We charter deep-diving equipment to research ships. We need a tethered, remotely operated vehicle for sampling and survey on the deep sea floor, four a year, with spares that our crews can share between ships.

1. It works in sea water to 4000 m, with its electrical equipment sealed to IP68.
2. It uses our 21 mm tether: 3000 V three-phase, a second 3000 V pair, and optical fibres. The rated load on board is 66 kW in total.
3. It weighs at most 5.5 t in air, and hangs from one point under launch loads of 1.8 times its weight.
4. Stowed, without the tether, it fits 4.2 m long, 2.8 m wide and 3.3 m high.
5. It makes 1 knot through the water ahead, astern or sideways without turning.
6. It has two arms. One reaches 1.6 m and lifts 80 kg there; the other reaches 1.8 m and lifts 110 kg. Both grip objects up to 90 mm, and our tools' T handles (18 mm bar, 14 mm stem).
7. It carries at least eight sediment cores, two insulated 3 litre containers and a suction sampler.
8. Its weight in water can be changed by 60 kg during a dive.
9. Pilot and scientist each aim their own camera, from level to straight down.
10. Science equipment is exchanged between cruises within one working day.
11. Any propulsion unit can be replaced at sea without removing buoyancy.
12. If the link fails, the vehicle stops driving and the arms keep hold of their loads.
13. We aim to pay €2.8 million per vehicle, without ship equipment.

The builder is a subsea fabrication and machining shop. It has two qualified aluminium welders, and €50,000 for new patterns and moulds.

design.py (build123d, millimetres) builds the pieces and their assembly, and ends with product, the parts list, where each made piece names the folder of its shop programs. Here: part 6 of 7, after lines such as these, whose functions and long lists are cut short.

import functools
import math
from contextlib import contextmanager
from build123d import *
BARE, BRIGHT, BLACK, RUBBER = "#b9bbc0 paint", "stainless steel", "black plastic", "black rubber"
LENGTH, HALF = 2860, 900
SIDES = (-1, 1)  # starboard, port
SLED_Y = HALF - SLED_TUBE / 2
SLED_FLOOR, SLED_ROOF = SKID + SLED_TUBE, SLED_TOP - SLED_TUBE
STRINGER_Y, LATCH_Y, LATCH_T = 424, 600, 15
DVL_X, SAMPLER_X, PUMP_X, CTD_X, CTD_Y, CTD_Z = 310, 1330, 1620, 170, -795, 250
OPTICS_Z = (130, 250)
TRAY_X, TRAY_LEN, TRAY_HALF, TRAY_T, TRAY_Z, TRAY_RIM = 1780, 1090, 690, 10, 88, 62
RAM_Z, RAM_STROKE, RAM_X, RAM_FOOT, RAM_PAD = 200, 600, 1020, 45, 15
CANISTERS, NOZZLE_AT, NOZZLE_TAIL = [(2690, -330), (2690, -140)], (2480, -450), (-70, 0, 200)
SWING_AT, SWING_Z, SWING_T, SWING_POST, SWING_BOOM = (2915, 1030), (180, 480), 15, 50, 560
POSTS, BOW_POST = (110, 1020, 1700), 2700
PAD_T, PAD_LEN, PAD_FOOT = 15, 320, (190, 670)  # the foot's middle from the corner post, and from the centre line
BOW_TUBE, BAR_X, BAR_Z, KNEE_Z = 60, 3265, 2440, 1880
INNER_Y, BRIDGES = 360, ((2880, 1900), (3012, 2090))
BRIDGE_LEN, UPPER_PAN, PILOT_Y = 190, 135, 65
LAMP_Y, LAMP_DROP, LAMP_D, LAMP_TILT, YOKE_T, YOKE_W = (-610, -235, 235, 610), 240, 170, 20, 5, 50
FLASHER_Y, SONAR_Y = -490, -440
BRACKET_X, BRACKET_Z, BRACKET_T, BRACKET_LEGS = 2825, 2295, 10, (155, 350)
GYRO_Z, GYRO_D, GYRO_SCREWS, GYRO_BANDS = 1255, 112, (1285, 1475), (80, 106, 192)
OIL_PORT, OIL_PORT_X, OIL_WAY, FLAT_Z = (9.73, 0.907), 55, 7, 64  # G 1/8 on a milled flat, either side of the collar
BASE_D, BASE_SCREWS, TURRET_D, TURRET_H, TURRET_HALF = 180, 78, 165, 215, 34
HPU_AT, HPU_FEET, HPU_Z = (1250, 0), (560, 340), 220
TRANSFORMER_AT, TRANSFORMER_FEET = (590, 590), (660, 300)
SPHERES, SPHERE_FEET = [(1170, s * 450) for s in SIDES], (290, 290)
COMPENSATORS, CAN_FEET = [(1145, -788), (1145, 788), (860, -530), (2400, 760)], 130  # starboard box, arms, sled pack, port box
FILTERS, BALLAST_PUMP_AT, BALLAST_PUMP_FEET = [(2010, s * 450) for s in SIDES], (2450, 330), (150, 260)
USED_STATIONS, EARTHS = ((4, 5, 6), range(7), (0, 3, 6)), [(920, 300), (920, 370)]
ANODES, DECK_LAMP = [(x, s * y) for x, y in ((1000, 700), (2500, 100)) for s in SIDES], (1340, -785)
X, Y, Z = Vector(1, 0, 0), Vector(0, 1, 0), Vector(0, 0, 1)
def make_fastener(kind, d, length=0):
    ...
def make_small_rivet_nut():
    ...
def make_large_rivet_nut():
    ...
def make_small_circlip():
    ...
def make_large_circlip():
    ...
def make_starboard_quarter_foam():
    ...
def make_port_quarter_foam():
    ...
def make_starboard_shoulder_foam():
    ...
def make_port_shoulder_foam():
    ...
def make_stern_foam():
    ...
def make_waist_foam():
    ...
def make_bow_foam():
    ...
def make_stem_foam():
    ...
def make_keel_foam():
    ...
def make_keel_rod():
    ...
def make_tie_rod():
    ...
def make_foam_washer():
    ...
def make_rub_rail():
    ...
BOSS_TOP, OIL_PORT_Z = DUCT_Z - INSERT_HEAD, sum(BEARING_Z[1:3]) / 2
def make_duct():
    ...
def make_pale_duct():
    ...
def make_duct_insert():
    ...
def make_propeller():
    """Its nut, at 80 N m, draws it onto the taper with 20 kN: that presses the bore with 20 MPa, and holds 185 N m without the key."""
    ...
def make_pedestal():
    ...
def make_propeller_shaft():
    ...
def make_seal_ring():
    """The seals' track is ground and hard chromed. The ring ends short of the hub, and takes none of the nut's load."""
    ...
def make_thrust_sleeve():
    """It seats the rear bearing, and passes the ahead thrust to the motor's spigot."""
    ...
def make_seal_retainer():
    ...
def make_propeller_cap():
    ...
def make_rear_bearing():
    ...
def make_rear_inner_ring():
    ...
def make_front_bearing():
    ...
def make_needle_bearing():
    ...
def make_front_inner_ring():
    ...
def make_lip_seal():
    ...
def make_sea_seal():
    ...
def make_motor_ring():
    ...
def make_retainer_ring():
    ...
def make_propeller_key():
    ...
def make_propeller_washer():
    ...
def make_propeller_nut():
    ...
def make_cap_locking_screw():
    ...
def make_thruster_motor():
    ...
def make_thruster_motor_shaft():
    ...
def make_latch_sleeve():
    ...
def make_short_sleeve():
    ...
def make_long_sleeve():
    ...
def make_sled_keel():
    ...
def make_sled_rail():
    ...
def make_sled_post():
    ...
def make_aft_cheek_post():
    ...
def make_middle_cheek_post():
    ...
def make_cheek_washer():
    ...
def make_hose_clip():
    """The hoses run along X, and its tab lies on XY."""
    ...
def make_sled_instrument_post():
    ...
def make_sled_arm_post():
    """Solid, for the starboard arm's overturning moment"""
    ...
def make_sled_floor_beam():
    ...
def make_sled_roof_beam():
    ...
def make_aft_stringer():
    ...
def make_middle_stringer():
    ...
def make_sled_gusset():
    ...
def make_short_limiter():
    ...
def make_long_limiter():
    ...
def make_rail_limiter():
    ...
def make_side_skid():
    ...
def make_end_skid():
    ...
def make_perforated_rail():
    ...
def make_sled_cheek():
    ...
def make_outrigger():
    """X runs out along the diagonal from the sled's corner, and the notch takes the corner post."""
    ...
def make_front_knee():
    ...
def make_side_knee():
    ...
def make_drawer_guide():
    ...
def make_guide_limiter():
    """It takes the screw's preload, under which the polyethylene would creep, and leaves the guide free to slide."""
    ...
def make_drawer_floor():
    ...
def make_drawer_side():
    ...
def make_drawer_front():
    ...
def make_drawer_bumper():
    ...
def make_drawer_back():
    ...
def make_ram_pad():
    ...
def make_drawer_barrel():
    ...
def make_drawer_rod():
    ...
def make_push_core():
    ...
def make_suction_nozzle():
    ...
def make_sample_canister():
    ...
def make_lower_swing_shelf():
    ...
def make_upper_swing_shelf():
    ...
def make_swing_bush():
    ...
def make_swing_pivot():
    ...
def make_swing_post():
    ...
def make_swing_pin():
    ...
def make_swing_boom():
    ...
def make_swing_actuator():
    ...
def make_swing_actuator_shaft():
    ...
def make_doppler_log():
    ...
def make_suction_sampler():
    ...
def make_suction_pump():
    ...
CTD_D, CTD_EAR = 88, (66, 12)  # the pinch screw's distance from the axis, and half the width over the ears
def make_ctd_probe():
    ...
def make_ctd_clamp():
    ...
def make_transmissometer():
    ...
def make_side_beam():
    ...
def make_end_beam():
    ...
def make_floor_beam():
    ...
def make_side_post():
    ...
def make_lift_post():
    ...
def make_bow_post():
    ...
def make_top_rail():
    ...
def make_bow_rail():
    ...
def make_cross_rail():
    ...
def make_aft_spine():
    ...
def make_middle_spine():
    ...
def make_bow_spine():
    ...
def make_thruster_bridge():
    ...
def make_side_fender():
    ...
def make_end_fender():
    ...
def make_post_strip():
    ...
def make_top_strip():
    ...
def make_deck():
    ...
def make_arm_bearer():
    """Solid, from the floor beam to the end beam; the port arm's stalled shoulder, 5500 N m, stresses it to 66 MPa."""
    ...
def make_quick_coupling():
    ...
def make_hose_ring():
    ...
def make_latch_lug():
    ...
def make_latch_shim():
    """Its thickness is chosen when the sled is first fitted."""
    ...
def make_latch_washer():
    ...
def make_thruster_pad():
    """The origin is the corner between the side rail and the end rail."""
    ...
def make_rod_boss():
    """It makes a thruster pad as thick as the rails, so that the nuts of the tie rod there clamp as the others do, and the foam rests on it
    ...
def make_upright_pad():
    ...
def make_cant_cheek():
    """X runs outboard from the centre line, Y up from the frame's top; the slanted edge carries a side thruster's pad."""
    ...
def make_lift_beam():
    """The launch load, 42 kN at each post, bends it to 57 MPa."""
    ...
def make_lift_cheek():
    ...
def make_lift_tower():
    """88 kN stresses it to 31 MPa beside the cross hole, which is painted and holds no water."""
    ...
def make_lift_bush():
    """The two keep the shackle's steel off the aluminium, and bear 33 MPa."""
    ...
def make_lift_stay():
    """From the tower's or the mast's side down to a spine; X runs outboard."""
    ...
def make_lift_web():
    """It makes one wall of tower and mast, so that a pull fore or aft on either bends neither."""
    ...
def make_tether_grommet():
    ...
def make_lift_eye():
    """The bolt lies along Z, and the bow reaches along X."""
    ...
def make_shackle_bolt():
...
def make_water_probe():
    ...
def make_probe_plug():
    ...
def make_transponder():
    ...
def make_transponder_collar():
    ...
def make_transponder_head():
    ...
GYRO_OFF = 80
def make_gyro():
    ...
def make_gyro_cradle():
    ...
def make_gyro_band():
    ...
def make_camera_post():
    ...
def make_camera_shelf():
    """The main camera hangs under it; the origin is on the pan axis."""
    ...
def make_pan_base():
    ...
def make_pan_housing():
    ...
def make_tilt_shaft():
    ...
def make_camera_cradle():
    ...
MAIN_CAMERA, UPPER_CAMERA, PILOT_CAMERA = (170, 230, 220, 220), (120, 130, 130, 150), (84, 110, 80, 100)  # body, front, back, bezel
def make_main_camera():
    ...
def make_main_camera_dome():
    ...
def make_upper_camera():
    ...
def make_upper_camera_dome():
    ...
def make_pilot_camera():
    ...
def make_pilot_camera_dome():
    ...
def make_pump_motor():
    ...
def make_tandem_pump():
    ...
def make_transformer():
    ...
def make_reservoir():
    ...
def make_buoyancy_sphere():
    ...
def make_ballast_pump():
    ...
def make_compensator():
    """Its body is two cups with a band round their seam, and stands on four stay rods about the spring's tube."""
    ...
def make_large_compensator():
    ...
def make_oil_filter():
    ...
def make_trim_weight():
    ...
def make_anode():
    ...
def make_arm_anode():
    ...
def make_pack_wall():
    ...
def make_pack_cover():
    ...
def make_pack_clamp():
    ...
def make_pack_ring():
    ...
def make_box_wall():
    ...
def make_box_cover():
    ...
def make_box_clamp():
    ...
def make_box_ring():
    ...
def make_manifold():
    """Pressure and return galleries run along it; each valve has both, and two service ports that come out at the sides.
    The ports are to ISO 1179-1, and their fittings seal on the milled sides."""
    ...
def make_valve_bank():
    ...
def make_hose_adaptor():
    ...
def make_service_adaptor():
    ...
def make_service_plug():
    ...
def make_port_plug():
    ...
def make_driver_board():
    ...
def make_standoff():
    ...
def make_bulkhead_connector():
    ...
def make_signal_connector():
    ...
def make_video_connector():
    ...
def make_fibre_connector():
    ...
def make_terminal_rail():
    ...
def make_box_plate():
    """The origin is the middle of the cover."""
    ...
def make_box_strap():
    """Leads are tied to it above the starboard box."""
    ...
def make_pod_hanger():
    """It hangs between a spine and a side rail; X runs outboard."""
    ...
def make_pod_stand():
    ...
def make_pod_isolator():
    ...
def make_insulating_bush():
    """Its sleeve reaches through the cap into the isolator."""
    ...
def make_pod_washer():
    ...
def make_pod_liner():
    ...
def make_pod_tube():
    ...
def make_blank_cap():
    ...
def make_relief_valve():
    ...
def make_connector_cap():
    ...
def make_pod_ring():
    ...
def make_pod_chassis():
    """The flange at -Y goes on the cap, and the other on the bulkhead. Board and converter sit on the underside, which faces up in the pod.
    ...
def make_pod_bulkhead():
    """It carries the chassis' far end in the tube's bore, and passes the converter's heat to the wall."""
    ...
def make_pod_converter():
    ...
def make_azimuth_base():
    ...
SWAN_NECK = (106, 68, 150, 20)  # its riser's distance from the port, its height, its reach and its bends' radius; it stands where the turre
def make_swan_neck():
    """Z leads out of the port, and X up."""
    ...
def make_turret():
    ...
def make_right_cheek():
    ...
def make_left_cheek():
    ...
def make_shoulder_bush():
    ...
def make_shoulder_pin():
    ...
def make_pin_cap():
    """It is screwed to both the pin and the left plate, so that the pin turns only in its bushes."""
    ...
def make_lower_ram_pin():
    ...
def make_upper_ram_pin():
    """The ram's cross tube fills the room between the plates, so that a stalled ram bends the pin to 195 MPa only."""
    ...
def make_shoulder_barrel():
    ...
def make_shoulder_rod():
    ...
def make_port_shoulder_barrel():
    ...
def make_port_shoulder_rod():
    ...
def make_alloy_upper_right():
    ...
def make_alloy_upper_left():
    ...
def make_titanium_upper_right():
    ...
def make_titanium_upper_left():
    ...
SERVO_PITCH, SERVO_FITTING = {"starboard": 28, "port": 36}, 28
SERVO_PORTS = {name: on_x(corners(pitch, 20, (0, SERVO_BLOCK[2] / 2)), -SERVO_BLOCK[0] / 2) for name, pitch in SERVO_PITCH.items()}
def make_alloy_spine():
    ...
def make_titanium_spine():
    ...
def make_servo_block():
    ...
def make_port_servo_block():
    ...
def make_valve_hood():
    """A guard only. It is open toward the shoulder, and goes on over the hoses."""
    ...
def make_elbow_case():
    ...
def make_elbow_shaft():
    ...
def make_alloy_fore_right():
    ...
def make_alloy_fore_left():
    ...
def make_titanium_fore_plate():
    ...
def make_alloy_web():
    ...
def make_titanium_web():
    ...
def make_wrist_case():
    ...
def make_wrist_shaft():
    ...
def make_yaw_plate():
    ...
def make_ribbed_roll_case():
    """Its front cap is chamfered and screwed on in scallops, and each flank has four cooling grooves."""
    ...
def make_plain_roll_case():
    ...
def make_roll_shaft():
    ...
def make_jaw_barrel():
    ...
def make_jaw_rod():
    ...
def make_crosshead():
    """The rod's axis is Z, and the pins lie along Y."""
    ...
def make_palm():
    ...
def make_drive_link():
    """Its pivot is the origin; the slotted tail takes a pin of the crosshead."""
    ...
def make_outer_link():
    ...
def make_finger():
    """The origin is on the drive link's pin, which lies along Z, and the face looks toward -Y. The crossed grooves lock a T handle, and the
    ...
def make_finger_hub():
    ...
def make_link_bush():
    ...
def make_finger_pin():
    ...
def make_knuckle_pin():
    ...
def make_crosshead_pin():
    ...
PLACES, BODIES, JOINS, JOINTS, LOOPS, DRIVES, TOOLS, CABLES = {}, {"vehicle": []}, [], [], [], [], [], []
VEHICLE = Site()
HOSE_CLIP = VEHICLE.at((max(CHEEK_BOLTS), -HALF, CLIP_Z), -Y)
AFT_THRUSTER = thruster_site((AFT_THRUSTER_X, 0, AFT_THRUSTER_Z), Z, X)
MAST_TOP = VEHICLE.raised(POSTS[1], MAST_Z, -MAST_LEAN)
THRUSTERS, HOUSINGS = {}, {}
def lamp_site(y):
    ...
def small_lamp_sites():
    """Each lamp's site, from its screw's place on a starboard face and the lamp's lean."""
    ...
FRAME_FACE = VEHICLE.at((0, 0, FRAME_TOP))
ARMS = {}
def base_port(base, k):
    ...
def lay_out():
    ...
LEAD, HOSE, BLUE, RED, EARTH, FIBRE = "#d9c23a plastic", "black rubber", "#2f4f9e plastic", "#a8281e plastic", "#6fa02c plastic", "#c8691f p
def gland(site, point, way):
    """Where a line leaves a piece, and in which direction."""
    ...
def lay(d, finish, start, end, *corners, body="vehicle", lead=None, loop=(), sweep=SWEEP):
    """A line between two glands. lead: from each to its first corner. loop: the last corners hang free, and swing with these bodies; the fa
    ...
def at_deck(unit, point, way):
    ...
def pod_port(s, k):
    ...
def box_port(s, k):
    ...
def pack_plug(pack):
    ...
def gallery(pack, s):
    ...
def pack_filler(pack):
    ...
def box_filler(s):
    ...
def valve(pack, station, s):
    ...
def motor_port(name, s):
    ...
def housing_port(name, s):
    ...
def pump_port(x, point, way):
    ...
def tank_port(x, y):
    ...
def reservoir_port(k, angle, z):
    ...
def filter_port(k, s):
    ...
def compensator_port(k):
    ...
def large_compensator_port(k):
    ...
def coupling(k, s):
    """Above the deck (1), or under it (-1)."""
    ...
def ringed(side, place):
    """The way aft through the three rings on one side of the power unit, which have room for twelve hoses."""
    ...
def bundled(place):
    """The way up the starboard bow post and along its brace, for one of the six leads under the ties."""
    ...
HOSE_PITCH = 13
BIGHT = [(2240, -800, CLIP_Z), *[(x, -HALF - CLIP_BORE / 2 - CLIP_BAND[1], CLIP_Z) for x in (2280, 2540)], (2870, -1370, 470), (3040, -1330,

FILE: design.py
# The hoses' and the leads' loop on the port turret: where it leaves the union, its leads at both ends, and its corners
ARCHES = [(-22, (42, 79), [(-141, 277), (-106, 438)]), (8, (62, 101), [(-116, 294), (-94, 404)])]


def bunched(way, k):
    """The inner corners of a way, for one of four hoses that lie two by two."""
    points = list(map(Vector, way))
    lefts = [Z.cross(b - a).normalized() for a, b in zip(points, points[1:])]
    return [p + ((a + b) / (1 + a.dot(b)) * SIDES[k // 2] + Z * SIDES[k % 2]) * HOSE_PITCH / 2 for p, a, b in zip(points[1:], lefts, lefts[1:])]


def arm_port(name, k):
    return gland(ARMS[name][1], Vector(SERVO_PORTS[name][k]) - X * SERVO_FITTING, -X)

def lay_cables(main, upper):
    lamps, bracket = small_lamp_sites(), VEHICLE.at((BRACKET_X, 26 - HALF, BRACKET_Z))
    pilots = BRIDGES[1][0] + UPPER_PAN - 30 - PILOT_CAMERA[2], BRIDGES[1][1] + PAD_T + PILOT_CAMERA[0] / 2 + 12
    # The tether comes down the mast to the transformer
    lay(21, LEAD, gland(VEHICLE, (800, 0, 4200), (1, 0, -2.2)), gland(MAST_TOP, (0, 0, 40), Z), (1000, 0, 3760), (1250, 0, 3330), (1410, 0, 3090), MAST_TOP.point((0, 0, 440)),
        lead=(20, 190))
    lay(21, LEAD, gland(MAST_TOP, (0, 0, 40), -Z), tank_port(270, -40), (POSTS[1], 0, 1380), (900, 400, 1330), lead=(40, 110))
    # Each thruster motor's case drains through its bearing housing
    for site in HOUSINGS.values():
        lay(10, HOSE, gland(site, (-46, 0, -45), -X), gland(site, (-OIL_PORT_X, 0, OIL_PORT_Z), -X), lead=(64, 55))
    # Suction sampler: the pump draws through the chamber from the nozzle, whose hose lies in a loop for the drawer's stroke and the arm's reach. The flushing hose hangs in a coil
    lay(38, HOSE, gland(VEHICLE, (PUMP_X, -STRINGER_Y, SLED_ROOF - 150), -Z), gland(VEHICLE, (SAMPLER_X + 50, -STRINGER_Y, SLED_ROOF - 290), X), lead=(140, 1))
    lay(38, HOSE, gland(VEHICLE, (SAMPLER_X, 50 - STRINGER_Y, SLED_ROOF - 230), Y), gland(VEHICLE.at((*NOZZLE_AT, TRAY_Z + TRAY_T)), NOZZLE_TAIL, -X), (1330, 560, 310),
        (2250, 560, 300), (2250, 150, 300), (1850, 150, 300), (1850, -450, 298), lead=(100, 100), loop=["drawer"])
    lay(12, BLUE, gland(VEHICLE, (PUMP_X, -STRINGER_Y - 80, SLED_ROOF - 115), -Y), gland(VEHICLE, (SAMPLER_X, -STRINGER_Y - 50, 200), -Y),
        *[(x, -545 - 4 * k, z) for k, (x, z) in enumerate(2 * [(1640, 250), (1820, 250), (1820, 430), (1640, 430)])], (1620, -600, 200), lead=(45, 90))
    # Oil-filled leads from the starboard pod, hung slack in the side bay
    lay(20, LEAD, pod_port(-1, 2), box_port(-1, 0), (980, -720, 1390), (950, -710, 1120), (1430, -740, 830), (1610, -810, 960), (1820, -780, 1000), (1850, -570, 980))
    lay(20, LEAD, pod_port(-1, 3), box_port(-1, 1), (1010, -750, 1360), (970, -680, 1140), (1420, -780, 860), (1760, -810, 1070), (1900, -540, 1060))
    lay(20, LEAD, pod_port(-1, 1), pack_plug(1), (1020, -710, 1310), (1020, -690, 1130), (1440, -770, 890), (1740, -800, 1090), (1830, -730, 1050), (2000, -300, 750),
        (2070, 440, 900))
    lay(20, LEAD, pod_port(-1, 4), pack_plug(2), (1140, -720, 1380), (1030, -700, 1160), (1470, -770, 890), (1760, -820, 1190), (1940, -490, 1060), (1960, -380, 990),
        (2320, -80, 920))
    lay(12, BLUE, pod_port(-1, 0), gland(VEHICLE, (DVL_X + 75, -STRINGER_Y, SLED_ROOF - 150), X), (1200, -780, 1270), (1230, -770, 940), (1470, -770, 850), (1660, -800, 880),
        (1860, -720, 820), (1830, -180, 760), (1790, -170, 720), (1580, -300, 530), (540, -420, 510))
    # 3000 V to the pump motor; 120 V and a fibre to each pod
    lay(22, HOSE, tank_port(240, -110), at_deck(HPU_AT, (-230, 70, HPU_Z + 215), Y), (880, 280, 1140))
    lay(20, LEAD, pod_port(-1, 5), tank_port(120, -110), (1050, -400, 1370), (870, 230, 1120))
    lay(20, LEAD, pod_port(1, 2), tank_port(240, 30))
    lay(10, FIBRE, pod_port(-1, 6), tank_port(60, -110), (1070, -430, 1350), (900, 60, 1130))
    lay(10, FIBRE, pod_port(1, 6), tank_port(240, 100), (1080, 590, 1090))
    # Thruster circuit: suction, filter, valve pack, return, and the pump's case drain
    lay(40, HOSE, reservoir_port(0, 70, 260), pump_port(170, (0, -115, 0), -Y), lead=(90, 90))
    lay(30, HOSE, pump_port(200, (0, 0, 150), Z), filter_port(0, 1), (1990, 0, 1230), (2050, -130, 860), lead=(110, 110))
    lay(30, HOSE, at_deck(FILTERS[0], (45, 0, 230), X), gallery(1, 1), lead=(120, 120))
    lay(30, HOSE, gallery(1, -1), reservoir_port(0, 5, 120), (2080, -500, 780), lead=(120, 120))
    lay(16, HOSE, pump_port(110, (0, 0, 115), Z), reservoir_port(0, 90, 420), (1690, -180, 1240))
    # Tool circuit
    lay(26, HOSE, reservoir_port(1, -70, 330), pump_port(345, (0, 0, 110), Z), (1810, 240, 1250), lead=(110, 110))
    lay(16, HOSE, pump_port(345, (0, 80, 0), Y), filter_port(1, -1), (2030, 250, 840))
    lay(12, HOSE, pump_port(300, (0, 80, 0), Y), reservoir_port(1, -50, 420))
    lay(16, HOSE, filter_port(1, 1), gallery(2, 1), (2170, 520, 720), (2230, -280, 690), (2220, -730, 830))
    lay(16, HOSE, gallery(2, -1), reservoir_port(1, -5, 120), (2390, -760, 810), (2230, -410, 760), (2160, -280, 690), (2020, -20, 710), (1900, 370, 800))
    lay(16, HOSE, at_deck(FILTERS[1], (0, -45, 200), -Y), gallery(0, 1), *ringed(1, 4), (900, 180, 920), (100, -530, 840))
    lay(16, HOSE, reservoir_port(1, -45, 120), gallery(0, -1), *ringed(1, 3), (870, 230, 840), (290, -460, 860), (80, -590, 760))
    # Two hoses to each thruster motor
    lay(20, HOSE, valve(1, 0, 1), motor_port("starboard aft", 1), (1860, -170, 820), *ringed(-1, 7), (860, -740, 1600), lead=75)
    lay(20, HOSE, valve(1, 0, -1), motor_port("starboard aft", -1), (2400, -200, 880), (2230, -210, 840), (2020, -210, 740), *ringed(-1, 8), (890, -260, 740), (990, -820, 1190),
        (890, -780, 1580), (720, -800, 1430), lead=75)
    lay(20, HOSE, valve(1, 3, 1), motor_port("aft vertical", 1), (1840, 80, 880), *ringed(1, 1), (760, 150, 1150), lead=75)
    lay(20, HOSE, valve(1, 3, -1), motor_port("aft vertical", -1), (2400, 20, 900), (2070, 80, 940), (1840, 70, 800), *ringed(1, 2), (890, 70, 810), lead=75)
    lay(20, HOSE, valve(1, 4, 1), motor_port("port aft", 1), (1920, 150, 810), *ringed(1, 0), (870, 220, 880), (950, 320, 1060), lead=75)
    lay(20, HOSE, valve(1, 4, -1), motor_port("port aft", -1), (2400, 140, 890), (2160, 120, 950), *ringed(1, 11), (890, 340, 820), (960, 640, 1120), lead=75)
    lay(20, HOSE, valve(1, 1, 1), motor_port("starboard bow", 1), (1930, -470, 1090), lead=75)
    lay(20, HOSE, valve(1, 1, -1), motor_port("starboard bow", -1), (2400, -170, 900), (2120, -680, 1270), lead=75)
    lay(20, HOSE, valve(1, 6, 1), motor_port("port bow", 1), (1980, 330, 780), (1870, 590, 1200), lead=75)
    lay(20, HOSE, valve(1, 6, -1), motor_port("port bow", -1), (2420, 130, 900), (2050, 310, 940), lead=75)
    lay(20, HOSE, valve(1, 2, 1), motor_port("starboard vertical", 1), (1950, -510, 1420), lead=75)
    lay(20, HOSE, valve(1, 2, -1), motor_port("starboard vertical", -1), (2430, -150, 880), lead=75)
    lay(20, HOSE, valve(1, 5, 1), motor_port("port vertical", 1), (1880, 360, 790), (1950, 530, 1360), lead=75)
    lay(20, HOSE, valve(1, 5, -1), motor_port("port vertical", -1), (2420, 190, 770), (1940, 460, 1390), lead=75)
    # Their drains, short and wide, keep the seals' pressure under 1 bar
    lay(12, HOSE, housing_port("starboard aft", 1), reservoir_port(0, 170, 420), (510, -530, 1280), lead=48)
    lay(12, HOSE, housing_port("aft vertical", 1), reservoir_port(0, 150, 420), (590, 90, 1600), (970, -370, 1620), lead=48)
    lay(12, HOSE, housing_port("port aft", 1), reservoir_port(0, 130, 420), (290, 720, 1100), (1170, -90, 1250), lead=48)
    lay(12, HOSE, housing_port("starboard vertical", 1), reservoir_port(0, -15, 420), (1980, -670, 1250), lead=48)
    lay(12, HOSE, housing_port("port vertical", 1), reservoir_port(0, 45, 420), (2110, 640, 1800), (1890, 460, 1190), (2000, -120, 1250), lead=48)
    lay(12, HOSE, housing_port("starboard bow", 1), reservoir_port(0, 5, 420), (2550, -730, 1300), lead=48)
    lay(12, HOSE, housing_port("port bow", 1), reservoir_port(0, 25, 420), (2300, 420, 1230), (1860, -400, 1210), lead=48)
    # Starboard arm: pressure, return, signals and compensation are last held by the clip on the sled. From there they swing free to the servo block
    # in an outboard bight 1.2 m long, of which azimuth and shoulder together take up 1.1 m at most, round the turret. A branch of the last keeps the turret's case full
    lay(12, HOSE, valve(2, 0, 1), coupling(6, 1), (2250, -700, 840))
    lay(12, HOSE, valve(2, 0, -1), coupling(7, 1), (2670, -710, 810))
    lay(8, HOSE, at_deck(COMPENSATORS[1], (0, -25, 360), Z), coupling(8, 1), (1490, 460, 990), (1720, -100, 790), (2050, -240, 670), (2210, -640, 800))
    base, _, turret, arm = ARMS["starboard"]
    for k, (d, source, *way) in enumerate(((12, coupling(6, -1), (2177, -800, 450)), (12, coupling(7, -1), (2205, -800, 480)),
                                           (10, box_port(-1, 2), (2120, -400, 800), (2160, -420, 600), (2250, -700, 455)), (8, coupling(8, -1), (2261, -800, 490)))):
        lay(d, HOSE, source, arm_port("starboard", k), *way, *bunched(BIGHT, k), lead=(50, 130), loop=[turret.body] * 2 + [arm.body] * 2, sweep=110)
    lay(8, HOSE, (bunched(BIGHT, 3)[1] - X * 70, X), gland(base_port(base, 3), (SWAN_NECK[1], 0, SWAN_NECK[2]), Z), lead=(110, 70))
    # Port arm: the same four stand still, and end in the azimuth's flange. Its rotary union gives them out on the turret,
    # and they reach the servo block in a free loop 0.5 m long, of which the shoulder takes up 0.35 m at most
    base, _, turret, arm = ARMS["port"]
    for k, (d, source, *way) in enumerate(((12, valve(2, 6, 1), (2320, -260, 760), (2590, 150, 790), (2560, 470, 780), (2430, 590, 775), (2470, 690, 775)),
                                           (12, valve(2, 6, -1), (2680, -150, 760), (2590, 440, 760), (2445, 545, 752), (2440, 660, 752)),
                                           (10, box_port(1, 2), (2290, 540, 1060), (2330, 600, 790), (2440, 600, 800)),
                                           (8, compensator_port(1), (1550, 400, 900), (2060, 390, 840), (2300, 540, 760), (2450, 530, 775)))):
        lay(d, HOSE, source, gland(base_port(base, k), (0, 0, 0), Z), *way, lead=(60, 100))
        (foot, leads, arch), y = ARCHES[k // 2], -SIDES[k % 2] * SERVO_PITCH["port"] / 2
        lay(d, HOSE, gland(turret, (foot, y, TURRET_H), Z), arm_port("port", 2 * (k % 2) + k // 2), *[turret.point((x, y, z)) for x, z in arch], body=turret.body, lead=leads, loop=[arm.body])
    # Sled tools: from the valve pack to the couplings in the deck, and on from there
    lay(10, HOSE, coupling(0, 1), valve(0, 4, 1), (1910, -630, 790), (1900, -390, 760), *ringed(-1, 0), (950, -360, 760), (690, -500, 800), lead=40)
    lay(10, HOSE, coupling(1, 1), valve(0, 4, -1), (1910, -720, 820), (1910, -290, 770), *ringed(-1, 1), (930, -300, 920), (520, -850, 910), lead=40)
    lay(10, HOSE, coupling(2, 1), valve(0, 5, 1), (2010, -700, 810), (1890, -340, 750), *ringed(-1, 2), (730, -160, 840), (480, -510, 850), lead=40)
    lay(10, HOSE, coupling(3, 1), valve(0, 5, -1), (1930, -430, 800), *ringed(-1, 3), (860, -410, 890), (540, -850, 920), lead=40)
    lay(10, HOSE, coupling(4, 1), valve(0, 6, 1), (2020, -630, 800), *ringed(-1, 4), (900, -360, 850), (600, -500, 760), lead=40)
    lay(10, HOSE, coupling(5, 1), valve(0, 6, -1), (1840, -580, 850), *ringed(-1, 11), (890, -310, 820), (710, -840, 800), lead=40)
    lay(10, HOSE, coupling(0, -1), gland(VEHICLE, (RAM_X + 20, 0, RAM_Z + 22), Z), (1670, -800, 640))
    lay(10, HOSE, coupling(1, -1), gland(VEHICLE, (RAM_X + RAM_STROKE + 80, 0, RAM_Z + 22), Z), (1850, -420, 540))
    lay(10, HOSE, coupling(2, -1), gland(VEHICLE, (PUMP_X, 80 - STRINGER_Y, SLED_ROOF - 115), Y), (1830, -430, 740))
    lay(10, HOSE, coupling(3, -1), gland(VEHICLE, (PUMP_X + 80, -STRINGER_Y, SLED_ROOF - 115), X), (2060, -500, 590))
    lay(10, HOSE, coupling(4, -1), gland(VEHICLE.at((*SWING_AT, SWING_Z[1] + SWING_T)), (-26, 70, 46), -X), (2140, -680, 630), (2320, -410, 560), (2660, 250, 750),
        (2790, 900, 510))
    lay(10, HOSE, coupling(5, -1), gland(VEHICLE.at((*SWING_AT, SWING_Z[1] + SWING_T)), (-26, -70, 46), -X), (2260, -740, 610), (2340, 670, 580), (2700, 930, 510))
    # Variable buoyancy. The sea presses from outside on the lines to the spheres, so these are 316 tube, 10 x 2
    lay(10, HOSE, valve(2, 3, 1), at_deck(BALLAST_PUMP_AT, (-55, -70, 100), -X), (2310, -190, 810))
    lay(10, HOSE, valve(2, 3, -1), at_deck(BALLAST_PUMP_AT, (55, -70, 100), X), (2710, 10, 750))
    lay(10, BRIGHT, at_deck(BALLAST_PUMP_AT, (-25, 70, 150), Z), at_deck(SPHERES[0], (0, 0, 465), Z), (2030, 150, 890), (1780, 90, 1130))
    lay(10, BRIGHT, at_deck(BALLAST_PUMP_AT, (25, 70, 150), Z), at_deck(SPHERES[1], (0, 0, 465), Z), (2260, 320, 880), (1900, 400, 1050))
    # Port pod
    lay(20, LEAD, pod_port(1, 3), box_port(1, 5), (1290, 420, 1300), (1670, 500, 1320))
    lay(20, LEAD, pod_port(1, 4), box_port(1, 4), (1280, 580, 1230), (1800, 540, 1230), (1860, 540, 1180))
    lay(16, LEAD, pod_port(1, 1), pack_plug(0), (1170, 410, 1200), (1120, -60, 1240), (990, -330, 830))
    lay(10, HOSE, pod_port(1, 0), at_deck(HPU_AT, (-160, 0, HPU_Z + 225), X), (1240, 450, 1360), (1220, 400, 1230))
    lay(8, HOSE, pod_port(1, 5), gland(VEHICLE, (CTD_X, CTD_Y, CTD_Z + 255), Z), (1200, 540, 1340), (700, -70, 740), lead=28)
    # Lamps and instruments on the starboard bow
    lay(10, LEAD, box_port(-1, 6), gland(lamps[0], (0, 0, -110), -Z), (2070, -590, 980), (2490, -860, 760), (2520, -940, 750), (2590, -910, 780), *bundled(0), (2900, -970, 1530),
        lead=40)
    lay(10, LEAD, box_port(-1, 7), gland(lamps[1], (0, 0, -110), -Z), (2240, -610, 950), (2510, -750, 780), (2650, -910, 770), *bundled(1), (2940, -960, 1560), lead=40)
    lay(10, LEAD, box_port(-1, 8), gland(lamps[2], (0, 0, -110), -Z), (2250, -600, 960), (2490, -800, 790), (2610, -990, 780), *bundled(3), (2980, -990, 1570), lead=40)
    lay(10, LEAD, box_port(-1, 9), gland(lamps[3], (0, 0, -110), -Z), (2310, -600, 940), (2410, -690, 810), (2640, -910, 760), (2670, -920, 770), *bundled(2), (3050, -930, 1440),
        (3080, -800, 1580), lead=40)
    lay(12, LEAD, box_port(-1, 10), gland(lamp_site(LAMP_Y[0]), (0, 0, -150), -Z), (2300, -560, 940), (2610, -940, 750), *bundled(4), (2990, -970, 1570), (3020, -850, 1640),
        (3200, -820, 1920), (3200, -820, 2420), (3200, -690, 2420), (3110, -640, 2310), lead=45)
    lay(12, LEAD, box_port(-1, 11), gland(lamp_site(LAMP_Y[1]), (0, 0, -150), -Z), (2340, -580, 950), (2600, -930, 785), (2660, -950, 770), *bundled(5), (3030, -930, 1500),
        (3040, -870, 1520), (3215, -820, 1910), (3215, -820, 2435), (3215, -315, 2435), (3110, -280, 2300), lead=45)
    lay(10, HOSE, box_port(-1, 5), gland(VEHICLE, (BAR_X - 70, SONAR_Y, BAR_Z - BOW_TUBE / 2 - 75), -X), (2460, -310, 1510), (2820, -350, 1620))
    lay(10, LEAD, box_port(-1, 4), gland(VEHICLE, (BOW_POST, -HALF - GYRO_OFF, GYRO_Z), -Z), (2500, -620, 1190), lead=40)
    lay(8, HOSE, box_port(-1, 3), gland(bracket, (BRACKET_LEGS[0], 0, -380), -Z), (2220, -600, 1100), (2500, -770, 1340), (2920, -800, 1800), lead=30)
    lay(8, HOSE, gland(bracket, (BRACKET_LEGS[0], 0, 135), Z), gland(bracket, (BRACKET_LEGS[1], 0, 245), Z), (3140, -850, 2580), lead=32)
    lay(8, HOSE, gland(VEHICLE, (CTD_X, CTD_Y + CTD_D / 2, CTD_Z + 120), Y), gland(VEHICLE, (-60, -SLED_Y - 40, OPTICS_Z[0] + 180), Z), (40, -760, 330))
    # Lamps and cameras from the port box
    lay(12, LEAD, box_port(1, 6), gland(lamp_site(LAMP_Y[3]), (0, 0, -150), -Z), (2430, 590, 1170), (2560, 760, 1390), (2770, 820, 1640), (3200, 820, 1870), (3200, 820, 2420),
        (3200, 690, 2420), (3110, 640, 2310), lead=45)
    lay(12, LEAD, box_port(1, 7), gland(lamp_site(LAMP_Y[2]), (0, 0, -150), -Z), (2250, 560, 1050), (2530, 770, 1300), (2770, 805, 1640), (3215, 805, 1870), (3215, 805, 2435),
        (3215, 315, 2435), (3110, 280, 2300), lead=45)
    lay(12, HOSE, box_port(1, 8), gland(main, (0, -35, 20), -Y), (2460, 420, 1240), (2670, 130, 1330), lead=45)
    # The upper unit's lead goes over its bridge and comes in from ahead, where the camera's back never swings
    lay(12, HOSE, box_port(1, 9), gland(upper, (35, 0, 20), X), (2280, 390, 1300), (2560, 320, 1540), (2790, 315, 1590), (2860, 290, 1970), (2970, 130, 1970), (3110, 40, 1970))
    lay(8, HOSE, box_port(1, 10), gland(VEHICLE, (pilots[0], PILOT_Y, pilots[1]), -X), (2070, 500, 1050), (2770, 200, 1620), (2760, 160, 1770), (2860, 130, 1960))
    lay(8, HOSE, box_port(1, 11), gland(VEHICLE, (pilots[0], -PILOT_Y, pilots[1]), -X), (2080, 420, 1160), (2490, 370, 1560), (2790, 140, 1620), (2750, 110, 1780), (2860, 90, 1960))
    lay(8, HOSE, box_port(1, 0), at_deck(DECK_LAMP, (13, 0, 30), X), (2090, 600, 990), (1840, 370, 770))
    # Compensators and reservoirs keep the oil in motor, tank, boxes and valve packs over the sea's pressure
    lay(8, HOSE, compensator_port(0), box_filler(-1), (1560, -640, 1330), (1980, -680, 1130))
    lay(8, HOSE, compensator_port(2), pack_filler(0), (910, -580, 1120))
    lay(8, HOSE, compensator_port(3), box_filler(1), (2360, 690, 1160))
    lay(12, HOSE, large_compensator_port(0), at_deck(HPU_AT, (-350, 0, HPU_Z + 100), -X), (880, -100, 1110))
    lay(12, HOSE, large_compensator_port(1), at_deck(TRANSFORMER_AT, (0, -165, 300), -Y), (690, 370, 1150))
    lay(8, HOSE, reservoir_port(1, -25, 120), pack_filler(1), (2070, 510, 850))
    lay(16, LEAD, reservoir_port(0, -50, 420), pack_filler(2), (1920, -840, 940), (2130, -840, 800), (2400, -410, 920), (2450, -130, 910), lead=(70, 70))
    # Motor and transformer each have their own earth to the deck, which the tether earths through its termination
    lay(6, EARTH, at_deck(HPU_AT, (-350, 100, HPU_Z), -X), at_deck(EARTHS[0], (0, 0, 8), Z), (900, 260, 890), lead=25)
    lay(6, EARTH, at_deck(TRANSFORMER_AT, (300, -120, 120), X), at_deck(EARTHS[1], (0, 0, 8), Z), lead=25)


if __name__ == "__main__":
    lay_out()
    assembly = Compound(children=[
        *[at * make_small_rivet_nut() for at in PLACES["Small rivet nut"]],  # Small rivet nut
        *[at * make_large_rivet_nut() for at in PLACES["Large rivet nut"]],  # Large rivet nut
        *[at * make_small_circlip() for at in PLACES["Small circlip"]],  # Small circlip
        *[at * make_large_circlip() for at in PLACES["Large circlip"]],  # Large circlip
        *[at * make_short_limiter() for at in PLACES["Short limiter"]],  # Short limiter
        *[at * make_long_limiter() for at in PLACES["Long limiter"]],  # Long limiter
        *[at * make_rail_limiter() for at in PLACES["Rail limiter"]],  # Rail limiter
        *[at * make_starboard_quarter_foam() for at in PLACES["Starboard quarter foam"]],  # Starboard quarter foam
        *[at * make_port_quarter_foam() for at in PLACES["Port quarter foam"]],  # Port quarter foam
        *[at * make_starboard_shoulder_foam() for at in PLACES["Starboard shoulder foam"]],  # Starboard shoulder foam
        *[at * make_port_shoulder_foam() for at in PLACES["Port shoulder foam"]],  # Port shoulder foam
        *[at * make_stern_foam() for at in PLACES["Stern foam"]],  # Stern foam
        *[at * make_waist_foam() for at in PLACES["Waist foam"]],  # Waist foam
        *[at * make_bow_foam() for at in PLACES["Bow foam"]],  # Bow foam
        *[at * make_stem_foam() for at in PLACES["Stem foam"]],  # Stem foam
        *[at * make_keel_foam() for at in PLACES["Keel foam"]],  # Keel foam
        *[at * make_keel_rod() for at in PLACES["Keel rod"]],  # Keel rod
        *[at * make_tie_rod() for at in PLACES["Tie rod"]],  # Tie rod
        *[at * make_foam_washer() for at in PLACES["Foam washer"]],  # Foam washer
        *[at * make_rub_rail() for at in PLACES["Rub rail"]],  # Rub rail
        *[at * make_duct() for at in PLACES["Duct"]],  # Duct
        *[at * make_pale_duct() for at in PLACES["Pale duct"]],  # Pale duct
        *[at * make_duct_insert() for at in PLACES["Duct insert"]],  # Duct insert
        *[at * make_propeller() for at in PLACES["Propeller"]],  # Propeller
        *[at * make_pedestal() for at in PLACES["Pedestal"]],  # Pedestal
        *[at * make_propeller_shaft() for at in PLACES["Propeller shaft"]],  # Propeller shaft
        *[at * make_seal_ring() for at in PLACES["Seal ring"]],  # Seal ring
        *[at * make_thrust_sleeve() for at in PLACES["Thrust sleeve"]],  # Thrust sleeve
        *[at * make_seal_retainer() for at in PLACES["Seal retainer"]],  # Seal retainer
        *[at * make_propeller_cap() for at in PLACES["Propeller cap"]],  # Propeller cap
        *[at * make_rear_bearing() for at in PLACES["Rear bearing"]],  # Rear bearing
        *[at * make_rear_inner_ring() for at in PLACES["Rear inner ring"]],  # Rear inner ring
        *[at * make_front_bearing() for at in PLACES["Front bearing"]],  # Front bearing
        *[at * make_needle_bearing() for at in PLACES["Needle bearing"]],  # Needle bearing
        *[at * make_front_inner_ring() for at in PLACES["Front inner ring"]],  # Front inner ring
        *[at * make_lip_seal() for at in PLACES["Lip seal"]],  # Lip seal
        *[at * make_sea_seal() for at in PLACES["Sea seal"]],  # Sea seal
        *[at * make_motor_ring() for at in PLACES["Motor ring"]],  # Motor ring
        *[at * make_retainer_ring() for at in PLACES["Retainer ring"]],  # Retainer ring
        *[at * make_propeller_key() for at in PLACES["Propeller key"]],  # Propeller key
        *[at * make_propeller_washer() for at in PLACES["Propeller washer"]],  # Propeller washer
        *[at * make_propeller_nut() for at in PLACES["Propeller nut"]],  # Propeller nut
        *[at * make_cap_locking_screw() for at in PLACES["Cap locking screw"]],  # Cap locking screw
        *[at * make_thruster_motor() for at in PLACES["Thruster motor"]],  # Thruster motor
        *[at * make_thruster_motor_shaft() for at in PLACES["Thruster motor shaft"]],  # Thruster motor shaft
        *[at * make_latch_sleeve() for at in PLACES["Latch sleeve"]],  # Latch sleeve
        *[at * make_short_sleeve() for at in PLACES["Short sleeve"]],  # Short sleeve
        *[at * make_long_sleeve() for at in PLACES["Long sleeve"]],  # Long sleeve
        *[at * make_sled_keel() for at in PLACES["Sled keel"]],  # Sled keel
        *[at * make_sled_rail() for at in PLACES["Sled rail"]],  # Sled rail
        *[at * make_sled_post() for at in PLACES["Sled post"]],  # Sled post
        *[at * make_aft_cheek_post() for at in PLACES["Aft cheek post"]],  # Aft cheek post
        *[at * make_middle_cheek_post() for at in PLACES["Middle cheek post"]],  # Middle cheek post
        *[at * make_cheek_washer() for at in PLACES["Cheek washer"]],  # Cheek washer
        *[at * make_hose_clip() for at in PLACES["Hose clip"]],  # Hose clip
        *[at * make_sled_instrument_post() for at in PLACES["Sled instrument post"]],  # Sled instrument post
        *[at * make_sled_arm_post() for at in PLACES["Sled arm post"]],  # Sled arm post
        *[at * make_sled_floor_beam() for at in PLACES["Sled floor beam"]],  # Sled floor beam
        *[at * make_sled_roof_beam() for at in PLACES["Sled roof beam"]],  # Sled roof beam
        *[at * make_aft_stringer() for at in PLACES["Aft stringer"]],  # Aft stringer
        *[at * make_middle_stringer() for at in PLACES["Middle stringer"]],  # Middle stringer
        *[at * make_sled_gusset() for at in PLACES["Sled gusset"]],  # Sled gusset
        *[at * make_side_skid() for at in PLACES["Side skid"]],  # Side skid
        *[at * make_end_skid() for at in PLACES["End skid"]],  # End skid
        *[at * make_perforated_rail() for at in PLACES["Perforated rail"]],  # Perforated rail
        *[at * make_sled_cheek() for at in PLACES["Sled cheek"]],  # Sled cheek
        *[at * make_outrigger() for at in PLACES["Outrigger"]],  # Outrigger
        *[at * make_front_knee() for at in PLACES["Front knee"]],  # Front knee
        *[at * make_side_knee() for at in PLACES["Side knee"]],  # Side knee
        *[at * make_drawer_guide() for at in PLACES["Drawer guide"]],  # Drawer guide
        *[at * make_guide_limiter() for at in PLACES["Guide limiter"]],  # Guide limiter
        *[at * make_drawer_floor() for at in PLACES["Drawer floor"]],  # Drawer floor
        *[at * make_drawer_side() for at in PLACES["Drawer side"]],  # Drawer side
        *[at * make_drawer_front() for at in PLACES["Drawer front"]],  # Drawer front
        *[at * make_drawer_bumper() for at in PLACES["Drawer bumper"]],  # Drawer bumper
        *[at * make_drawer_back() for at in PLACES["Drawer back"]],  # Drawer back
        *[at * make_ram_pad() for at in PLACES["Ram pad"]],  # Ram pad
        *[at * make_drawer_barrel() for at in PLACES["Drawer barrel"]],  # Drawer barrel
        *[at * make_drawer_rod() for at in PLACES["Drawer rod"]],  # Drawer rod
        *[at * make_push_core() for at in PLACES["Push core"]],  # Push core
        *[at * make_suction_nozzle() for at in PLACES["Suction nozzle"]],  # Suction nozzle
        *[at * make_sample_canister() for at in PLACES["Sample canister"]],  # Sample canister
        *[at * make_lower_swing_shelf() for at in PLACES["Lower swing shelf"]],  # Lower swing shelf
        *[at * make_upper_swing_shelf() for at in PLACES["Upper swing shelf"]],  # Upper swing shelf
        *[at * make_swing_bush() for at in PLACES["Swing bush"]],  # Swing bush
        *[at * make_swing_pivot() for at in PLACES["Swing pivot"]],  # Swing pivot
        *[at * make_swing_post() for at in PLACES["Swing post"]],  # Swing post
        *[at * make_swing_pin() for at in PLACES["Swing pin"]],  # Swing pin
        *[at * make_swing_boom() for at in PLACES["Swing boom"]],  # Swing boom
        *[at * make_swing_actuator() for at in PLACES["Swing actuator"]],  # Swing actuator
        *[at * make_swing_actuator_shaft() for at in PLACES["Swing actuator shaft"]],  # Swing actuator shaft
        *[at * make_doppler_log() for at in PLACES["Doppler log"]],  # Doppler log
        *[at * make_suction_sampler() for at in PLACES["Suction sampler"]],  # Suction sampler
        *[at * make_suction_pump() for at in PLACES["Suction pump"]],  # Suction pump
        *[at * make_ctd_probe() for at in PLACES["Ctd probe"]],  # Ctd probe
        *[at * make_ctd_clamp() for at in PLACES["Ctd clamp"]],  # Ctd clamp
        *[at * make_transmissometer() for at in PLACES["Transmissometer"]],  # Transmissometer
        *[at * make_side_beam() for at in PLACES["Side beam"]],  # Side beam
        *[at * make_end_beam() for at in PLACES["End beam"]],  # End beam
        *[at * make_floor_beam() for at in PLACES["Floor beam"]],  # Floor beam
        *[at * make_side_post() for at in PLACES["Side post"]],  # Side post
        *[at * make_lift_post() for at in PLACES["Lift post"]],  # Lift post
        *[at * make_bow_post() for at in PLACES["Bow post"]],  # Bow post
        *[at * make_top_rail() for at in PLACES["Top rail"]],  # Top rail
        *[at * make_bow_rail() for at in PLACES["Bow rail"]],  # Bow rail
        *[at * make_cross_rail() for at in PLACES["Cross rail"]],  # Cross rail
        *[at * make_aft_spine() for at in PLACES["Aft spine"]],  # Aft spine
        *[at * make_middle_spine() for at in PLACES["Middle spine"]],  # Middle spine
        *[at * make_bow_spine() for at in PLACES["Bow spine"]],  # Bow spine
        *[at * make_thruster_bridge() for at in PLACES["Thruster bridge"]],  # Thruster bridge
        *[at * make_side_fender() for at in PLACES["Side fender"]],  # Side fender
        *[at * make_end_fender() for at in PLACES["End fender"]],  # End fender
        *[at * make_post_strip() for at in PLACES["Post strip"]],  # Post strip
        *[at * make_top_strip() for at in PLACES["Top strip"]],  # Top strip
        *[at * make_deck() for at in PLACES["Deck"]],  # Deck
        *[at * make_arm_bearer() for at in PLACES["Arm bearer"]],  # Arm bearer
        *[at * make_quick_coupling() for at in PLACES["Quick coupling"]],  # Quick coupling
        *[at * make_hose_ring() for at in PLACES["Hose ring"]],  # Hose ring
        *[at * make_latch_lug() for at in PLACES["Latch lug"]],  # Latch lug
        *[at * make_latch_shim() for at in PLACES["Latch shim"]],  # Latch shim
        *[at * make_latch_washer() for at in PLACES["Latch washer"]],  # Latch washer
        *[at * make_thruster_pad() for at in PLACES["Thruster pad"]],  # Thruster pad
        *[at * make_rod_boss() for at in PLACES["Rod boss"]],  # Rod boss
        *[at * make_upright_pad() for at in PLACES["Upright pad"]],  # Upright pad
        *[at * make_cant_cheek() for at in PLACES["Cant cheek"]],  # Cant cheek
        *[at * make_lift_beam() for at in PLACES["Lift beam"]],  # Lift beam
        *[at * make_lift_cheek() for at in PLACES["Lift cheek"]],  # Lift cheek

        *[at * make_lift_tower() for at in PLACES["Lift tower"]],  # Lift tower
        *[at * make_lift_bush() for at in PLACES["Lift bush"]],  # Lift bush
        *[at * make_lift_stay() for at in PLACES["Lift stay"]],  # Lift stay
        *[at * make_lift_web() for at in PLACES["Lift web"]],  # Lift web
        *[at * make_tether_grommet() for at in PLACES["Tether grommet"]],  # Tether grommet
        *[at * make_lift_eye() for at in PLACES["Lift eye"]],  # Lift eye
        *[at * make_shackle_bolt() for at in PLACES["Shackle bolt"]],  # Shackle bolt
        *[at * make_shackle_nut() for at in PLACES["Shackle nut"]],  # Shackle nut
        *[at * make_shackle_pin() for at in PLACES["Shackle pin"]],  # Shackle pin
        *[at * make_radio_beacon() for at in PLACES["Radio beacon"]],  # Radio beacon
        *[at * make_radio_beacon_cap() for at in PLACES["Radio beacon cap"]],  # Radio beacon cap
        *[at * make_tether_mast() for at in PLACES["Tether mast"]],  # Tether mast
        *[at * make_mast_cap() for at in PLACES["Mast cap"]],  # Mast cap
        *[at * make_termination() for at in PLACES["Termination"]],  # Termination
        *[at * make_chin_rail() for at in PLACES["Chin rail"]],  # Chin rail
        *[at * make_bow_gusset() for at in PLACES["Bow gusset"]],  # Bow gusset
        *[at * make_post_tie() for at in PLACES["Post tie"]],  # Post tie
        *[at * make_brace_tie() for at in PLACES["Brace tie"]],  # Brace tie
        *[at * make_bow_upright() for at in PLACES["Bow upright"]],  # Bow upright
        *[at * make_bow_brace() for at in PLACES["Bow brace"]],  # Bow brace
        *[at * make_light_bar() for at in PLACES["Light bar"]],  # Light bar
        *[at * make_inner_bow_post() for at in PLACES["Inner bow post"]],  # Inner bow post
        *[at * make_camera_bridge() for at in PLACES["Camera bridge"]],  # Camera bridge
        *[at * make_camera_guard() for at in PLACES["Camera guard"]],  # Camera guard
        *[at * make_guard_hoop() for at in PLACES["Guard hoop"]],  # Guard hoop
        *[at * make_lamp_yoke() for at in PLACES["Lamp yoke"]],  # Lamp yoke
        *[at * make_floodlight() for at in PLACES["Floodlight"]],  # Floodlight
        *[at * make_floodlight_glass() for at in PLACES["Floodlight glass"]],  # Floodlight glass
        *[at * make_small_lamp() for at in PLACES["Small lamp"]],  # Small lamp
        *[at * make_deck_lamp() for at in PLACES["Deck lamp"]],  # Deck lamp
        *[at * make_flasher() for at in PLACES["Flasher"]],  # Flasher
        *[at * make_sonar() for at in PLACES["Sonar"]],  # Sonar
        *[at * make_sonar_head() for at in PLACES["Sonar head"]],  # Sonar head
        *[at * make_sensor_bracket() for at in PLACES["Sensor bracket"]],  # Sensor bracket
        *[at * make_water_probe() for at in PLACES["Water probe"]],  # Water probe
        *[at * make_probe_plug() for at in PLACES["Probe plug"]],  # Probe plug
        *[at * make_transponder() for at in PLACES["Transponder"]],  # Transponder
        *[at * make_transponder_collar() for at in PLACES["Transponder collar"]],  # Transponder collar
        *[at * make_transponder_head() for at in PLACES["Transponder head"]],  # Transponder head
        *[at * make_gyro() for at in PLACES["Gyro"]],  # Gyro
        *[at * make_gyro_cradle() for at in PLACES["Gyro cradle"]],  # Gyro cradle
        *[at * make_gyro_band() for at in PLACES["Gyro band"]],  # Gyro band
        *[at * make_camera_post() for at in PLACES["Camera post"]],  # Camera post
        *[at * make_camera_shelf() for at in PLACES["Camera shelf"]],  # Camera shelf
        *[at * make_pan_base() for at in PLACES["Pan base"]],  # Pan base
        *[at * make_pan_housing() for at in PLACES["Pan housing"]],  # Pan housing
        *[at * make_tilt_shaft() for at in PLACES["Tilt shaft"]],  # Tilt shaft
        *[at * make_camera_cradle() for at in PLACES["Camera cradle"]],  # Camera cradle
        *[at * make_main_camera() for at in PLACES["Main camera"]],  # Main camera
        *[at * make_main_camera_dome() for at in PLACES["Main camera dome"]],  # Main camera dome
        *[at * make_upper_camera() for at in PLACES["Upper camera"]],  # Upper camera
        *[at * make_upper_camera_dome() for at in PLACES["Upper camera dome"]],  # Upper camera dome
        *[at * make_pilot_camera() for at in PLACES["Pilot camera"]],  # Pilot camera
        *[at * make_pilot_camera_dome() for at in PLACES["Pilot camera dome"]],  # Pilot camera dome
        *[at * make_pump_motor() for at in PLACES["Pump motor"]],  # Pump motor
        *[at * make_tandem_pump() for at in PLACES["Tandem pump"]],  # Tandem pump
        *[at * make_transformer() for at in PLACES["Transformer"]],  # Transformer
        *[at * make_reservoir() for at in PLACES["Reservoir"]],  # Reservoir
        *[at * make_buoyancy_sphere() for at in PLACES["Buoyancy sphere"]],  # Buoyancy sphere
        *[at * make_ballast_pump() for at in PLACES["Ballast pump"]],  # Ballast pump
        *[at * make_compensator() for at in PLACES["Compensator"]],  # Compensator
        *[at * make_large_compensator() for at in PLACES["Large compensator"]],  # Large compensator
        *[at * make_oil_filter() for at in PLACES["Oil filter"]],  # Oil filter
        *[at * make_trim_weight() for at in PLACES["Trim weight"]],  # Trim weight
        *[at * make_anode() for at in PLACES["Anode"]],  # Anode
        *[at * make_arm_anode() for at in PLACES["Arm anode"]],  # Arm anode
        *[at * make_pack_wall() for at in PLACES["Pack wall"]],  # Pack wall
        *[at * make_pack_cover() for at in PLACES["Pack cover"]],  # Pack cover
        *[at * make_pack_clamp() for at in PLACES["Pack clamp"]],  # Pack clamp
        *[at * make_pack_ring() for at in PLACES["Pack ring"]],  # Pack ring
        *[at * make_box_wall() for at in PLACES["Box wall"]],  # Box wall
        *[at * make_box_cover() for at in PLACES["Box cover"]],  # Box cover
        *[at * make_box_clamp() for at in PLACES["Box clamp"]],  # Box clamp
        *[at * make_box_ring() for at in PLACES["Box ring"]],  # Box ring
        *[at * make_manifold() for at in PLACES["Manifold"]],  # Manifold
        *[at * make_valve_bank() for at in PLACES["Valve bank"]],  # Valve bank
        *[at * make_hose_adaptor() for at in PLACES["Hose adaptor"]],  # Hose adaptor
        *[at * make_service_adaptor() for at in PLACES["Service adaptor"]],  # Service adaptor
        *[at * make_service_plug() for at in PLACES["Service plug"]],  # Service plug
        *[at * make_port_plug() for at in PLACES["Port plug"]],  # Port plug
        *[at * make_driver_board() for at in PLACES["Driver board"]],  # Driver board
        *[at * make_standoff() for at in PLACES["Standoff"]],  # Standoff
        *[at * make_bulkhead_connector() for at in PLACES["Bulkhead connector"]],  # Bulkhead connector
        *[at * make_signal_connector() for at in PLACES["Signal connector"]],  # Signal connector
        *[at * make_video_connector() for at in PLACES["Video connector"]],  # Video connector
        *[at * make_fibre_connector() for at in PLACES["Fibre connector"]],  # Fibre connector
        *[at * make_terminal_rail() for at in PLACES["Terminal rail"]],  # Terminal rail
        *[at * make_box_plate() for at in PLACES["Box plate"]],  # Box plate
        *[at * make_box_strap() for at in PLACES["Box strap"]],  # Box strap
        *[at * make_pod_hanger() for at in PLACES["Pod hanger"]],  # Pod hanger
        *[at * make_pod_stand() for at in PLACES["Pod stand"]],  # Pod stand
        *[at * make_pod_isolator() for at in PLACES["Pod isolator"]],  # Pod isolator
        *[at * make_insulating_bush() for at in PLACES["Insulating bush"]],  # Insulating bush
        *[at * make_pod_washer() for at in PLACES["Pod washer"]],  # Pod washer
        *[at * make_pod_liner() for at in PLACES["Pod liner"]],  # Pod liner
        *[at * make_pod_tube() for at in PLACES["Pod tube"]],  # Pod tube
        *[at * make_blank_cap() for at in PLACES["Blank cap"]],  # Blank cap
        *[at * make_relief_valve() for at in PLACES["Relief valve"]],  # Relief valve
        *[at * make_connector_cap() for at in PLACES["Connector cap"]],  # Connector cap
        *[at * make_pod_ring() for at in PLACES["Pod ring"]],  # Pod ring
        *[at * make_pod_chassis() for at in PLACES["Pod chassis"]],  # Pod chassis
        *[at * make_pod_bulkhead() for at in PLACES["Pod bulkhead"]],  # Pod bulkhead
        *[at * make_pod_converter() for at in PLACES["Pod converter"]],  # Pod converter
        *[at * make_azimuth_base() for at in PLACES["Azimuth base"]],  # Azimuth base
        *[at * make_swan_neck() for at in PLACES["Swan neck"]],  # Swan neck
        *[at * make_turret() for at in PLACES["Turret"]],  # Turret
        *[at * make_right_cheek() for at in PLACES["Right cheek"]],  # Right cheek
        *[at * make_left_cheek() for at in PLACES["Left cheek"]],  # Left cheek
        *[at * make_shoulder_bush() for at in PLACES["Shoulder bush"]],  # Shoulder bush
        *[at * make_shoulder_pin() for at in PLACES["Shoulder pin"]],  # Shoulder pin
        *[at * make_pin_cap() for at in PLACES["Pin cap"]],  # Pin cap
        *[at * make_lower_ram_pin() for at in PLACES["Lower ram pin"]],  # Lower ram pin
        *[at * make_upper_ram_pin() for at in PLACES["Upper ram pin"]],  # Upper ram pin
        *[at * make_shoulder_barrel() for at in PLACES["Shoulder barrel"]],  # Shoulder barrel
        *[at * make_shoulder_rod() for at in PLACES["Shoulder rod"]],  # Shoulder rod
        *[at * make_port_shoulder_barrel() for at in PLACES["Port shoulder barrel"]],  # Port shoulder barrel
        *[at * make_port_shoulder_rod() for at in PLACES["Port shoulder rod"]],  # Port shoulder rod
        *[at * make_alloy_upper_right() for at in PLACES["Alloy upper right"]],  # Alloy upper right
        *[at * make_alloy_upper_left() for at in PLACES["Alloy upper left"]],  # Alloy upper left
        *[at * make_titanium_upper_right() for at in PLACES["Titanium upper right"]],  # Titanium upper right
        *[at * make_titanium_upper_left() for at in PLACES["Titanium upper left"]],  # Titanium upper left
        *[at * make_alloy_spine() for at in PLACES["Alloy spine"]],  # Alloy spine
        *[at * make_titanium_spine() for at in PLACES["Titanium spine"]],  # Titanium spine
        *[at * make_servo_block() for at in PLACES["Servo block"]],  # Servo block
        *[at * make_port_servo_block() for at in PLACES["Port servo block"]],  # Port servo block
        *[at * make_valve_hood() for at in PLACES["Valve hood"]],  # Valve hood
        *[at * make_elbow_case() for at in PLACES["Elbow case"]],  # Elbow case
        *[at * make_elbow_shaft() for at in PLACES["Elbow shaft"]],  # Elbow shaft
        *[at * make_alloy_fore_right() for at in PLACES["Alloy fore right"]],  # Alloy fore right
        *[at * make_alloy_fore_left() for at in PLACES["Alloy fore left"]],  # Alloy fore left
        *[at * make_titanium_fore_plate() for at in PLACES["Titanium fore plate"]],  # Titanium fore plate
        *[at * make_alloy_web() for at in PLACES["Alloy web"]],  # Alloy web
        *[at * make_titanium_web() for at in PLACES["Titanium web"]],  # Titanium web
        *[at * make_wrist_case() for at in PLACES["Wrist case"]],  # Wrist case
        *[at * make_wrist_shaft() for at in PLACES["Wrist shaft"]],  # Wrist shaft
        *[at * make_yaw_plate() for at in PLACES["Yaw plate"]],  # Yaw plate
        *[at * make_ribbed_roll_case() for at in PLACES["Ribbed roll case"]],  # Ribbed roll case
        *[at * make_plain_roll_case() for at in PLACES["Plain roll case"]],  # Plain roll case
        *[at * make_roll_shaft() for at in PLACES["Roll shaft"]],  # Roll shaft
        *[at * make_jaw_barrel() for at in PLACES["Jaw barrel"]],  # Jaw barrel
        *[at * make_jaw_rod() for at in PLACES["Jaw rod"]],  # Jaw rod
        *[at * make_crosshead() for at in PLACES["Crosshead"]],  # Crosshead
        *[at * make_palm() for at in PLACES["Palm"]],  # Palm
        *[at * make_drive_link() for at in PLACES["Drive link"]],  # Drive link
        *[at * make_outer_link() for at in PLACES["Outer link"]],  # Outer link
        *[at * make_finger() for at in PLACES["Finger"]],  # Finger
        *[at * make_finger_hub() for at in PLACES["Finger hub"]],  # Finger hub
        *[at * make_link_bush() for at in PLACES["Link bush"]],  # Link bush
        *[at * make_finger_pin() for at in PLACES["Finger pin"]],  # Finger pin
        *[at * make_knuckle_pin() for at in PLACES["Knuckle pin"]],  # Knuckle pin
        *[at * make_crosshead_pin() for at in PLACES["Crosshead pin"]],  # Crosshead pin
        *[at * make_fastener("Button screw", 6, 16) for at in PLACES["Button screw M6x16"]],  # Button screw M6x16
        *[at * make_fastener("Button screw", 8, 16) for at in PLACES["Button screw M8x16"]],  # Button screw M8x16
        *[at * make_fastener("Button screw", 8, 20) for at in PLACES["Button screw M8x20"]],  # Button screw M8x20
        *[at * make_fastener("Button screw", 8, 25) for at in PLACES["Button screw M8x25"]],  # Button screw M8x25
        *[at * make_fastener("Button screw", 8, 30) for at in PLACES["Button screw M8x30"]],  # Button screw M8x30
        *[at * make_fastener("Button screw", 10, 20) for at in PLACES["Button screw M10x20"]],  # Button screw M10x20
        *[at * make_fastener("Button screw", 10, 35) for at in PLACES["Button screw M10x35"]],  # Button screw M10x35
        *[at * make_fastener("Button screw", 10, 40) for at in PLACES["Button screw M10x40"]],  # Button screw M10x40
        *[at * make_fastener("Cap screw", 3, 8) for at in PLACES["Cap screw M3x8"]],  # Cap screw M3x8
        *[at * make_fastener("Cap screw", 5, 12) for at in PLACES["Cap screw M5x12"]],  # Cap screw M5x12
        *[at * make_fastener("Cap screw", 5, 20) for at in PLACES["Cap screw M5x20"]],  # Cap screw M5x20
        *[at * make_fastener("Cap screw", 6, 12) for at in PLACES["Cap screw M6x12"]],  # Cap screw M6x12
        *[at * make_fastener("Cap screw", 6, 16) for at in PLACES["Cap screw M6x16"]],  # Cap screw M6x16
        *[at * make_fastener("Cap screw", 6, 20) for at in PLACES["Cap screw M6x20"]],  # Cap screw M6x20
        *[at * make_fastener("Cap screw", 6, 45) for at in PLACES["Cap screw M6x45"]],  # Cap screw M6x45
        *[at * make_fastener("Cap screw", 6, 55) for at in PLACES["Cap screw M6x55"]],  # Cap screw M6x55
        *[at * make_fastener("Cap screw", 6, 110) for at in PLACES["Cap screw M6x110"]],  # Cap screw M6x110
        *[at * make_fastener("Cap screw", 8, 12) for at in PLACES["Cap screw M8x12"]],  # Cap screw M8x12
        *[at * make_fastener("Cap screw", 8, 20) for at in PLACES["Cap screw M8x20"]],  # Cap screw M8x20
        *[at * make_fastener("Cap screw", 8, 25) for at in PLACES["Cap screw M8x25"]],  # Cap screw M8x25
        *[at * make_fastener("Cap screw", 8, 30) for at in PLACES["Cap screw M8x30"]],  # Cap screw M8x30
        *[at * make_fastener("Cap screw", 8, 35) for at in PLACES["Cap screw M8x35"]],  # Cap screw M8x35
        *[at * make_fastener("Cap screw", 8, 55) for at in PLACES["Cap screw M8x55"]],  # Cap screw M8x55
        *[at * make_fastener("Cap screw", 8, 60) for at in PLACES["Cap screw M8x60"]],  # Cap screw M8x60
        *[at * make_fastener("Cap screw", 8, 65) for at in PLACES["Cap screw M8x65"]],  # Cap screw M8x65
        *[at * make_fastener("Cap screw", 10, 25) for at in PLACES["Cap screw M10x25"]],  # Cap screw M10x25
        *[at * make_fastener("Cap screw", 10, 30) for at in PLACES["Cap screw M10x30"]],  # Cap screw M10x30
        *[at * make_fastener("Cap screw", 10, 60) for at in PLACES["Cap screw M10x60"]],  # Cap screw M10x60
        *[at * make_fastener("Cap screw", 10, 75) for at in PLACES["Cap screw M10x75"]],  # Cap screw M10x75
        *[at * make_fastener("Cap screw", 12, 25) for at in PLACES["Cap screw M12x25"]],  # Cap screw M12x25
        *[at * make_fastener("Cap screw", 12, 30) for at in PLACES["Cap screw M12x30"]],  # Cap screw M12x30
        *[at * make_fastener("Cap screw", 12, 40) for at in PLACES["Cap screw M12x40"]],  # Cap screw M12x40
        *[at * make_fastener("Cap screw", 12, 75) for at in PLACES["Cap screw M12x75"]],  # Cap screw M12x75
        *[at * make_fastener("Cap screw", 12, 80) for at in PLACES["Cap screw M12x80"]],  # Cap screw M12x80
        *[at * make_fastener("Cap screw", 12, 90) for at in PLACES["Cap screw M12x90"]],  # Cap screw M12x90
        *[at * make_fastener("Cap screw", 12, 95) for at in PLACES["Cap screw M12x95"]],  # Cap screw M12x95
        *[at * make_fastener("Hex bolt", 10, 30) for at in PLACES["Hex bolt M10x30"]],  # Hex bolt M10x30
        *[at * make_fastener("Hex bolt", 12, 35) for at in PLACES["Hex bolt M12x35"]],  # Hex bolt M12x35
        *[at * make_fastener("Hex bolt", 16, 110) for at in PLACES["Hex bolt M16x110"]],  # Hex bolt M16x110
        *[at * make_fastener("Lock nut", 8) for at in PLACES["Lock nut M8"]],  # Lock nut M8
        *[at * make_fastener("Lock nut", 12) for at in PLACES["Lock nut M12"]],  # Lock nut M12
        *[at * make_fastener("Lock nut", 16) for at in PLACES["Lock nut M16"]],  # Lock nut M16
        *[at * make_fastener("Sunk screw", 8, 25) for at in PLACES["Sunk screw M8x25"]],  # Sunk screw M8x25
        *[at * make_fastener("Sunk screw", 8, 30) for at in PLACES["Sunk screw M8x30"]],  # Sunk screw M8x30
        *[at * make_fastener("Sunk screw", 10, 35) for at in PLACES["Sunk screw M10x35"]],  # Sunk screw M10x35
        *[at * make_fastener("Sunk screw", 12, 40) for at in PLACES["Sunk screw M12x40"]],  # Sunk screw M12x40
    ])
    flying = {name: 1080 if "vertical" in name else -1080 if "bow" in name else 1440 for name in THRUSTERS}
